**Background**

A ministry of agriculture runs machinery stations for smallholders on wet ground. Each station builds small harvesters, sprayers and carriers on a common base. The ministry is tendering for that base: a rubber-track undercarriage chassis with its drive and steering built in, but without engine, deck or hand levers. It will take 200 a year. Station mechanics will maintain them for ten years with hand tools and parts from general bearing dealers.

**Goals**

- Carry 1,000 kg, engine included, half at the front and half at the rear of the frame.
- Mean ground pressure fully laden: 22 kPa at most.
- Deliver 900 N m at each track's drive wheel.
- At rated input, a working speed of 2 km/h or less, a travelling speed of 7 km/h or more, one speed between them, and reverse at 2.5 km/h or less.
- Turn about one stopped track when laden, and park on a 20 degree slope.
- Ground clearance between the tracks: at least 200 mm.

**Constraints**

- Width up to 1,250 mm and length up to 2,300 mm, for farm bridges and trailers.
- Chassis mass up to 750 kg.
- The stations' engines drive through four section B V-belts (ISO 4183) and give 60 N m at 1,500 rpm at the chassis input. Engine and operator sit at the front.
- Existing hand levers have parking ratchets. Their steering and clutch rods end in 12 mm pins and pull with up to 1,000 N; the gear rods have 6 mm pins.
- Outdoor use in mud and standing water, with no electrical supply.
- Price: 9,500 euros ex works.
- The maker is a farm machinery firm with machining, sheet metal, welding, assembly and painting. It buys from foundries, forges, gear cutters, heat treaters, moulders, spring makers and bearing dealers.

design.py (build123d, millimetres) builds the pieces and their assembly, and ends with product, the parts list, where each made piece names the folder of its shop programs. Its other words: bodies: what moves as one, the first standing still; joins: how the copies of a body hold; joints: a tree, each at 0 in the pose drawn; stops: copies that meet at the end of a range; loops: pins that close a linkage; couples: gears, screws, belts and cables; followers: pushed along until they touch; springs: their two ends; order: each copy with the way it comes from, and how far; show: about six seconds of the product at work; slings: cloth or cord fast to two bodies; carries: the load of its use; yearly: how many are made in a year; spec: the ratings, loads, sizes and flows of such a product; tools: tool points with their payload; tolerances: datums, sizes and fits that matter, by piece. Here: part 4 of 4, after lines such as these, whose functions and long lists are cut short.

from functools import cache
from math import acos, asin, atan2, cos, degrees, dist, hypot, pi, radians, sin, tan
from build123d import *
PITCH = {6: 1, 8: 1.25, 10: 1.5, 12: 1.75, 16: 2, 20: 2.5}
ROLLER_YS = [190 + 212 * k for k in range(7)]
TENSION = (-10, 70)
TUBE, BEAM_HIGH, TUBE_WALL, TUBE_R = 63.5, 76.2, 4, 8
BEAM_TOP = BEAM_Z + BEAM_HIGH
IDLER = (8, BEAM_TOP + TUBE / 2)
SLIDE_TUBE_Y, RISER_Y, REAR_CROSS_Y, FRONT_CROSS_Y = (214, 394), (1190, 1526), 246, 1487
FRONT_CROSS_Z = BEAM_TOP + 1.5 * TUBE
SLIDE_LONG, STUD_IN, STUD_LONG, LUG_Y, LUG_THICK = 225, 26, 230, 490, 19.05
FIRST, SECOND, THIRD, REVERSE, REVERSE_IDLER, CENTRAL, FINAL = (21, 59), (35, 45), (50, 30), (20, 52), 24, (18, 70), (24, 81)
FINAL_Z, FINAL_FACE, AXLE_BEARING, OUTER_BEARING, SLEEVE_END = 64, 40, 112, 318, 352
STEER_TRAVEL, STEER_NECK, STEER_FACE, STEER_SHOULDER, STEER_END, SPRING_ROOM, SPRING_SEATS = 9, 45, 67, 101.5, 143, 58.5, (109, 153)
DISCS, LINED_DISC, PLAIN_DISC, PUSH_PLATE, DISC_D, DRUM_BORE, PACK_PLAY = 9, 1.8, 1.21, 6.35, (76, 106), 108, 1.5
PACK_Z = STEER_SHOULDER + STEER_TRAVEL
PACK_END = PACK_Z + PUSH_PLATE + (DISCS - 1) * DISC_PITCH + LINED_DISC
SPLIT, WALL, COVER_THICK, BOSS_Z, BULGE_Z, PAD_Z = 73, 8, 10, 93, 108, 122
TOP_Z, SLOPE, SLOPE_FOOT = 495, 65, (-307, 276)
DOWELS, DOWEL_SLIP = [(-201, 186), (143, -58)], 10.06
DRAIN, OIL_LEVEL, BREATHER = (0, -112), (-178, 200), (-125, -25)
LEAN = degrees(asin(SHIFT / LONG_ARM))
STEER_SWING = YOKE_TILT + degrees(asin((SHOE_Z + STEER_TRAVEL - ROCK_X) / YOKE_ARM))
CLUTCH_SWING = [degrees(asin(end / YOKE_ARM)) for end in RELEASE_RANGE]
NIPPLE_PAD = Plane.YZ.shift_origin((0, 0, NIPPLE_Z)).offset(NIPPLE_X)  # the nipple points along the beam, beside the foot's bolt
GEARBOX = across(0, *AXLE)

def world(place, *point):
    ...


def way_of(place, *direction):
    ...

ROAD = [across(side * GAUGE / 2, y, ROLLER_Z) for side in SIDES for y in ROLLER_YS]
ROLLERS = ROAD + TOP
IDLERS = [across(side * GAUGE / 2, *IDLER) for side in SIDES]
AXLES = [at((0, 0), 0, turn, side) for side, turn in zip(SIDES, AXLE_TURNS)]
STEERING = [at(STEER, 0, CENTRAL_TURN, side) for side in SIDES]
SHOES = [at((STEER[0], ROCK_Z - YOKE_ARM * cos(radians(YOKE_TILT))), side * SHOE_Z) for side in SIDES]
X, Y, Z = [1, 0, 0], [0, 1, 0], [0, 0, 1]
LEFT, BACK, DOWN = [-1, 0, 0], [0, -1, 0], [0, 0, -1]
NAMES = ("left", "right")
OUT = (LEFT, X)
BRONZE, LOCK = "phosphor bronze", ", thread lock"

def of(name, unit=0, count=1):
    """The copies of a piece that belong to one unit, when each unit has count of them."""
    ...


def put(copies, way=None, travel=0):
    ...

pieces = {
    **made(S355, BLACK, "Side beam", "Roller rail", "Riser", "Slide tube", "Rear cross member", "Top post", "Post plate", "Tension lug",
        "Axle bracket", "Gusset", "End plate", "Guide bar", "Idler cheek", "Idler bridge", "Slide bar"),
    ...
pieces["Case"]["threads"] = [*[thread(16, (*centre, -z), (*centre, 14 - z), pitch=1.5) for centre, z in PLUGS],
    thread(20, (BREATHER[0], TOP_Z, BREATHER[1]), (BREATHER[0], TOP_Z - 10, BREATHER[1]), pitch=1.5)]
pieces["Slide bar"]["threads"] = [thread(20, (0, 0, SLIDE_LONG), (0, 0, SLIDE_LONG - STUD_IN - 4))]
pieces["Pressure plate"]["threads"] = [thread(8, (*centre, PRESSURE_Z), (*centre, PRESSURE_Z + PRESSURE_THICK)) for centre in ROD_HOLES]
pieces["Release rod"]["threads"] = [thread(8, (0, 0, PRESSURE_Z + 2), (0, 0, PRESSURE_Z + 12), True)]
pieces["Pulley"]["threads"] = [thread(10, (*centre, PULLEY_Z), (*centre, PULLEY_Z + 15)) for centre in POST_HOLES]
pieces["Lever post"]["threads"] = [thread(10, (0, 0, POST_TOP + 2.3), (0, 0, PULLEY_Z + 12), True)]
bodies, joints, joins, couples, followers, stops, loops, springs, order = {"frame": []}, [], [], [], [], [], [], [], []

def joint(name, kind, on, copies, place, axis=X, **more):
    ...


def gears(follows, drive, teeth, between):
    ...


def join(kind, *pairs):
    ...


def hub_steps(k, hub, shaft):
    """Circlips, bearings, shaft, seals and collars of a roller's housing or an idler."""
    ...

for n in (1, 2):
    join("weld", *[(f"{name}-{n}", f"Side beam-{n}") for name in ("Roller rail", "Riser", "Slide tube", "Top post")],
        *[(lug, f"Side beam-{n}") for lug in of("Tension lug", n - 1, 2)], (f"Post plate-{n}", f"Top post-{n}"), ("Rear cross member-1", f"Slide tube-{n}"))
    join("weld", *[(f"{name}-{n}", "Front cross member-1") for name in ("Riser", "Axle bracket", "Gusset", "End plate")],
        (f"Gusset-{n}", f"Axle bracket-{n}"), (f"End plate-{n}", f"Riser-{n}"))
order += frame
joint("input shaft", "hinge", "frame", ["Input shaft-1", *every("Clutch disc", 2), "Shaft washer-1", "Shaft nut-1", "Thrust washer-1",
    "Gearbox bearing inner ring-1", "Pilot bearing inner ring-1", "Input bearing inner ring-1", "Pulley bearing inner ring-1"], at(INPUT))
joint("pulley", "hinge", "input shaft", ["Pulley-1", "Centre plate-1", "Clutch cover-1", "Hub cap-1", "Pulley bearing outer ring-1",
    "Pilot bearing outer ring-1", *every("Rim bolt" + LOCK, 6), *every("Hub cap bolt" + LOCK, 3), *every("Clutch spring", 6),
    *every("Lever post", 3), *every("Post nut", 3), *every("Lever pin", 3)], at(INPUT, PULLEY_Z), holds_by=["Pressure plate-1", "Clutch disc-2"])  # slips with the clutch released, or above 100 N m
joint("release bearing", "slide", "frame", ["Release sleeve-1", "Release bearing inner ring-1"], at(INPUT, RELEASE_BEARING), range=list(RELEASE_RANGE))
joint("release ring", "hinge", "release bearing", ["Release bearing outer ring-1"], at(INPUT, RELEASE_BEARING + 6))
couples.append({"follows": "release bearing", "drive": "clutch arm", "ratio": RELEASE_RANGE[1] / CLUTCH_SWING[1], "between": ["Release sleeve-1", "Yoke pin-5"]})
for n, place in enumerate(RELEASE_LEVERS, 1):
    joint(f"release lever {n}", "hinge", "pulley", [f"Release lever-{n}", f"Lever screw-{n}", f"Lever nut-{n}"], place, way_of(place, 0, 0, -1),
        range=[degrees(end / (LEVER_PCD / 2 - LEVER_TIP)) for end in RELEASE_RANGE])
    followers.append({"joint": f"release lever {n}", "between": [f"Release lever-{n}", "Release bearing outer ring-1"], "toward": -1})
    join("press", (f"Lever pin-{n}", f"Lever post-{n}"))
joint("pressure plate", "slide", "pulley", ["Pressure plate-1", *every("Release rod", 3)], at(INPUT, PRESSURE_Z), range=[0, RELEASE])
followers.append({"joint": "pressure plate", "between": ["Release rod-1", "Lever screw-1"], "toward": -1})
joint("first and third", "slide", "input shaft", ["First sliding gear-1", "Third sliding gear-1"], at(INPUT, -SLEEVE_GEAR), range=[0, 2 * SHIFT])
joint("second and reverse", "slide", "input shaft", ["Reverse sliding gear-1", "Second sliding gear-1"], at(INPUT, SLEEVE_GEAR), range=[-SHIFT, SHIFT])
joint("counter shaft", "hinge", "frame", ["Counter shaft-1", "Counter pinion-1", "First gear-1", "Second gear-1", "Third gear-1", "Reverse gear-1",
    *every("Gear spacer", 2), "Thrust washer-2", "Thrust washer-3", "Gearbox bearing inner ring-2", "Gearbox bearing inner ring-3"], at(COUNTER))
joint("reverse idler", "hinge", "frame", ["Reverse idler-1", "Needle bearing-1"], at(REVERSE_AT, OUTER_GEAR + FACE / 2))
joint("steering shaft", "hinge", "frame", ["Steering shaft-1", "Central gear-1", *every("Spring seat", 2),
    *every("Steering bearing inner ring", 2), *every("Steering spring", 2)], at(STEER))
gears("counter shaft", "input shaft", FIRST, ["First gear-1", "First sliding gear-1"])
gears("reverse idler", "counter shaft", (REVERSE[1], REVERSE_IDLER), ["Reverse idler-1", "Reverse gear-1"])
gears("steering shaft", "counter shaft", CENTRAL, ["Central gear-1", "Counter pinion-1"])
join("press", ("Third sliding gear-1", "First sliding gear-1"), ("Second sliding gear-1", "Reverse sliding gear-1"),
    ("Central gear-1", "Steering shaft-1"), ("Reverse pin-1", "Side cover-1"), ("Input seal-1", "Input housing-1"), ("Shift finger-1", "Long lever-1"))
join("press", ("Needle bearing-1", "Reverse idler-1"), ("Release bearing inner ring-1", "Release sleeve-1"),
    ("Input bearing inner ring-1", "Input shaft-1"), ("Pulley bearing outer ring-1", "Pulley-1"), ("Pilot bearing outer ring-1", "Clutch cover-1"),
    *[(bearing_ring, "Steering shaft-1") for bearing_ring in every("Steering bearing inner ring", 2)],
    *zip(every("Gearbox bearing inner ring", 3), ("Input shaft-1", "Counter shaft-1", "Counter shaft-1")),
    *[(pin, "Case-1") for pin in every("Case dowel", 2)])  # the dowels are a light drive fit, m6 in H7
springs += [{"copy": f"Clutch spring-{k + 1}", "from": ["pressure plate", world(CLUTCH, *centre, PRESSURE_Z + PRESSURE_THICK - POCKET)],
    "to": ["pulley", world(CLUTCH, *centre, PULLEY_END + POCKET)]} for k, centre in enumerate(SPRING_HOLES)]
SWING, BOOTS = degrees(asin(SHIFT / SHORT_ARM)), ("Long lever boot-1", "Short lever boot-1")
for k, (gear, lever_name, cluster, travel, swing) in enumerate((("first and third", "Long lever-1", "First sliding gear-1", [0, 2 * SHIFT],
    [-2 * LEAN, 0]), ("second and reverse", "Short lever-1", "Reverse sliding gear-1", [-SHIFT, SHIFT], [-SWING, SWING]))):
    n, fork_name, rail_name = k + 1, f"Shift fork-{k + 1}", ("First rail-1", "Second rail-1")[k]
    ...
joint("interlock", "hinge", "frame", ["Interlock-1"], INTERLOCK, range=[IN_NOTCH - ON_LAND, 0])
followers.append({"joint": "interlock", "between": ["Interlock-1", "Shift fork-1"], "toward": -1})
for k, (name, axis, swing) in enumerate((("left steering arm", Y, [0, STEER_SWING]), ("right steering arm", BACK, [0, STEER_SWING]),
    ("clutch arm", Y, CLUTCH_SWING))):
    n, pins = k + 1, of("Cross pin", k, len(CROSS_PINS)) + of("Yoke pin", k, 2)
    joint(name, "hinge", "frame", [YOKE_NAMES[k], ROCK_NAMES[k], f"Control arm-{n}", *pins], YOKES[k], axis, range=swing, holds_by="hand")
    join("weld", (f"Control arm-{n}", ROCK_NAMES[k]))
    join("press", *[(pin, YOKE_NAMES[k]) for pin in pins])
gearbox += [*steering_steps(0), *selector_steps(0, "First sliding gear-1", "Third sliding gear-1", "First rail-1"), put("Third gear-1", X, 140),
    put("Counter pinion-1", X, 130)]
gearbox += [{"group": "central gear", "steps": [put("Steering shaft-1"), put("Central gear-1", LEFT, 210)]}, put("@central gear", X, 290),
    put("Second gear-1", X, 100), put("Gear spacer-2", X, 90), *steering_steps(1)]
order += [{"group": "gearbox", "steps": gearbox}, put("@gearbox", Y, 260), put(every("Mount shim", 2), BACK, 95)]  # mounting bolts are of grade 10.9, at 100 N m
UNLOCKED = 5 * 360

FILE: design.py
for k, (side, out) in enumerate(zip(NAMES, OUT)):
    n, belt, drive_wheel, push = k + 1, f"{side.title()} track-1", f"Sprocket-{k + 1}", f"Brake pressure plate-{k + 1}"
    joint(f"{side} pinion", "hinge", "frame", of("Brake disc", k, DISCS), STEERING[k] * Pos(0, 0, PACK_END))  # the steering gear's turn, with the discs that it carries
    joint(f"{side} brake play", "slide", f"{side} pinion", [push], STEERING[k] * Pos(0, 0, PACK_Z), out, range=[-PACK_PLAY, 0])  # the released pack's float
    joint(f"{side} steering gear", "slide", f"{side} pinion", [f"Steering gear-{n}"], STEERING[k] * Pos(0, 0, FINAL_Z), out, range=[0, STEER_TRAVEL])
    joint(f"{side} sprocket", "hinge", "frame", [drive_wheel, f"Half shaft-{n}", f"Final gear-{n}", *of("End washer", k, 2),
        *of("Axle bolt" + LOCK, k, 2), *of("Axle bearing inner ring", k, 2)], AXLES[k] * Pos(0, 0, OUTER_BEARING))
    couples.append({"follows": f"{side} pinion", "drive": "steering shaft", "ratio": 1, "between": [f"Steering gear-{n}", "Central gear-1"]})
    gears(f"{side} sprocket", f"{side} pinion", FINAL, [f"Final gear-{n}", f"Steering gear-{n}"])
    joint(f"{side} shoes", "hinge", f"{side} steering arm", of("Shoe", k, 2), SHOES[k], (BACK, Y)[k], range=[0, STEER_SWING])
    in_groove = [f"Steering gear-{n}", f"Shoe-{2 * k + 1}"]
    couples += [{"follows": f"{side} steering gear", "drive": f"{side} steering arm", "ratio": STEER_TRAVEL / STEER_SWING, "between": in_groove},
        {"follows": f"{side} shoes", "drive": f"{side} steering gear", "ratio": STEER_SWING / STEER_TRAVEL, "between": in_groove[::-1]}]
    stops += [{"joint": f"{side} steering gear", "at": 0, "between": [f"Steering gear-{n}", "Central gear-1"]},
        {"joint": f"{side} steering gear", "at": STEER_TRAVEL, "between": [f"Steering gear-{n}", push]},
        {"joint": f"{side} brake play", "at": -PACK_PLAY, "between": [push, f"Brake housing-{n}"]},
        {"joint": f"{side} brake play", "at": 0, "between": [push, f"Brake disc-{k * DISCS + 1}"]}]
    springs.append({"copy": f"Steering spring-{n}", "from": [f"{side} steering gear", world(STEERING[k], 0, 0, SPRING_SEATS[0])],
        "to": ["steering shaft", world(STEERING[k], 0, 0, SPRING_SEATS[1])]})
    join("press", *[(part, f"Axle sleeve-{n}") for part in (f"Oil seal-{n}", f"Mud seal-{n}", f"Axle bearing outer ring-{2 * n}")])
    order += [put(of("Mounting bolt" + LOCK, k, 4), out, 30), put(drive_wheel, out, 90), put(f"End washer-{2 * k + 2}", out, 20),
        put(f"Axle bolt{LOCK}-{2 * k + 2}", out, 40)]

    hub, nuts = len(ROLLERS) + k, of("Tension nut", k, 2)
    lug_place = Pos(IDLERS[k].position.X, LUG_Y, IDLER[1])
    joint(f"{side} tension nut", "hinge", "frame", nuts[:1], lug_place, BACK, range=[end * 360 / PITCH[20] for end in TENSION],
        holds_by=[nuts[0], f"Tension lug-{2 * k + 1}"], after={f"{side} lock nut": UNLOCKED})
    joint(f"{side} tension", "slide", "frame", [f"Idler bridge-{n}", *of("Idler cheek", k, 2), f"Slide bar-{n}", f"Tension stud-{n}", f"Stud nut-{n}",
        f"Idler axle-{n}", *of("Seal collar", hub, 2), *of("Idler nut" + LOCK, k, 2), *of("Hub bearing inner ring", hub, 2)],
        Pos(IDLERS[k].position.X, SLIDE_TUBE_Y[0], IDLER[1]), Y, range=list(TENSION))
    joint(f"{side} lock nut", "screw", f"{side} tension", nuts[1:], lug_place, Y, pitch=PITCH[20], range=[0, UNLOCKED],
        holds_by=[nuts[1], f"Tension lug-{2 * k + 1}"])
    joint(f"{side} idler", "hinge", f"{side} tension",
        [f"Idler-{n}", *of("Hub bearing outer ring", hub, 2), *of("Hub circlip", hub, 2), *of("Hub seal", hub, 2)], IDLERS[k])
    couples += [{"follows": f"{side} tension", "drive": f"{side} tension nut", "ratio": PITCH[20] / 360, "between": [f"Tension stud-{n}", nuts[0]]},
        {"follows": f"{side} idler", "drive": f"{side} sprocket", "between": [f"Idler-{n}", drive_wheel], "belt": belt}]
    stops.append({"joint": f"{side} tension", "at": TENSION[1], "between": [f"Idler bridge-{n}", f"Slide tube-{n}"]})
    join("weld", *[(part, f"Idler bridge-{n}") for part in (f"Slide bar-{n}", *of("Idler cheek", k, 2))])
    join("press", *[(part, f"Idler-{n}") for part in of("Hub bearing outer ring", hub, 2)])
    wheel_steps = hub_steps(hub, f"Idler-{n}", f"Idler axle-{n}")
    slide_steps = [put(f"Idler bridge-{n}"), put(of("Idler cheek", k, 2), BACK, 20), put(f"Slide bar-{n}", Y, 20), put(f"Tension stud-{n}", Y, 40),
        put(f"Stud nut-{n}", Y, 215), {"group": f"idler {n}", "steps": wheel_steps}, put(f"@idler {n}", BACK, 150)]
    slide_steps += [put(name, way, 35) for name, way in zip(of("Idler nut" + LOCK, k, 2), OUT)]
    order += [put(nuts[0], Z, 60), {"group": f"slide {n}", "steps": slide_steps}, put(f"@slide {n}", BACK, 460), put(nuts[1], Y, 90)]

    for number, r in enumerate([*range(k * len(ROLLER_YS), n * len(ROLLER_YS)), len(ROAD) + k], 1):
        road = r < len(ROAD)
        name, wheels = (f"{side} roller {number}", of("Road wheel", r, 2)) if road else (f"{side} top roller", of("Top wheel", k, 2))
        wheel_nuts, way = of("Wheel nut" + LOCK, r, 2), DOWN if road else Z
        joint(name, "hinge", "frame", [f"Roller shaft-{r + 1}", *wheels, *wheel_nuts, *of("Seal collar", r, 2), *of("Hub bearing inner ring", r, 2)],
            ROLLERS[r])
        couples.append({"follows": name, "drive": f"{side} sprocket", "between": [wheels[k], drive_wheel], "belt": belt})
        steps = [*hub_steps(r, f"Roller housing-{r + 1}", f"Roller shaft-{r + 1}"),
            put(f"Grease nipple-{r + 1}", way_of(ROLLERS[r] * NIPPLE_PAD.location, 0, 0, 1), 40),
            *[put(part, end, 80) for pair in (wheels, wheel_nuts) for part, end in zip(pair, OUT)]]
        order += [{"group": name, "steps": steps}, put("@" + name, way, 130), put(of("Roller bolt" + LOCK, r, 2), way, 30)]
    order += [put(f"Guide bar-{n}", DOWN, 60), put(of("Guide bolt" + LOCK, k, 4), DOWN, 35), {"put": [belt], "in_place": "wound"}]  # an endless track, worked over sprocket and idler with the slide drawn in

SECOND_IN_STEP = 360 / (SECOND[0] - SECOND[1] * FIRST[0] / FIRST[1])

product = {
    "name": "Rubber track undercarriage chassis, 1 t, with steering gearbox",
    "yearly": 200,
    "pieces": pieces,
    "bodies": bodies,
    "joins": joins,
    "joints": joints,
    "stops": stops,
    "loops": loops,
    "couples": couples,
    "followers": followers,
    "springs": springs,
    "order": order,
    "tools": [{"on": "Rear cross member-1", "at": [0, REAR_CROSS_Y, BEAM_TOP + TUBE], "payload_kg": 500},
        {"on": "Front cross member-1", "at": [0, FRONT_CROSS_Y, FRONT_CROSS_Z + TUBE / 2], "payload_kg": 500}],
    "carries": [{"on": ["Rear cross member-1", "Front cross member-1"], "newtons": 9810}],
    "slings": [[name, "frame", f"{gear} lever"] for name, gear in zip(BOOTS, ("first and third", "second and reverse"))],  # rubber bellows that fold between tower and lever
    "show": [
        {"move": {"input shaft": 400 * SECOND_IN_STEP}, "seconds": 2.5, "steady": True},
        {"move": {"left steering arm": STEER_SWING}, "seconds": 0.5},
        {"move": {"left steering arm": 0, "right steering arm": STEER_SWING}, "seconds": 0.5},
        {"move": {"right steering arm": 0}, "seconds": 0.5},
        {"move": {"clutch arm": CLUTCH_SWING[1]}, "seconds": 0.5},
        {"move": {"first and third lever": -LEAN}, "seconds": 0.5},
        {"move": {"second and reverse lever": SWING}, "seconds": 0.5},
        {"move": {"clutch arm": 0}, "seconds": 0.5},
    ],
    "tolerances": {name: {"features": [{"at": [*centre, z], "size": "H7", "position": 0.05} for centre in DOWELS]}
        for name, z in (("Case", SPLIT - 7), ("Side cover", SPLIT + 5))},
    "spec": {
        "size": [1130, 2050, 1050],
        "grams": 650000,
        "use": "vehicle, outdoor, wet",
        "rpm": 1500,
        "loads": [load for side in NAMES for load in ({"joint": f"{side} sprocket", "newton_metres": 900}, {"joint": f"{side} steering arm", "newtons": 1000})],
        "flows": [{"of": "oil", "bar": 0, "in": world(GEARBOX, BREATHER[0], TOP_Z - 14, BREATHER[1]), "out": world(GEARBOX, *DRAIN, -BULGE_Z), "bore": 8}],  # 14 litres, to the upper plug: the brakes lie in it, first and reverse gear dip and throw it; the flanges take liquid sealant
    },
}
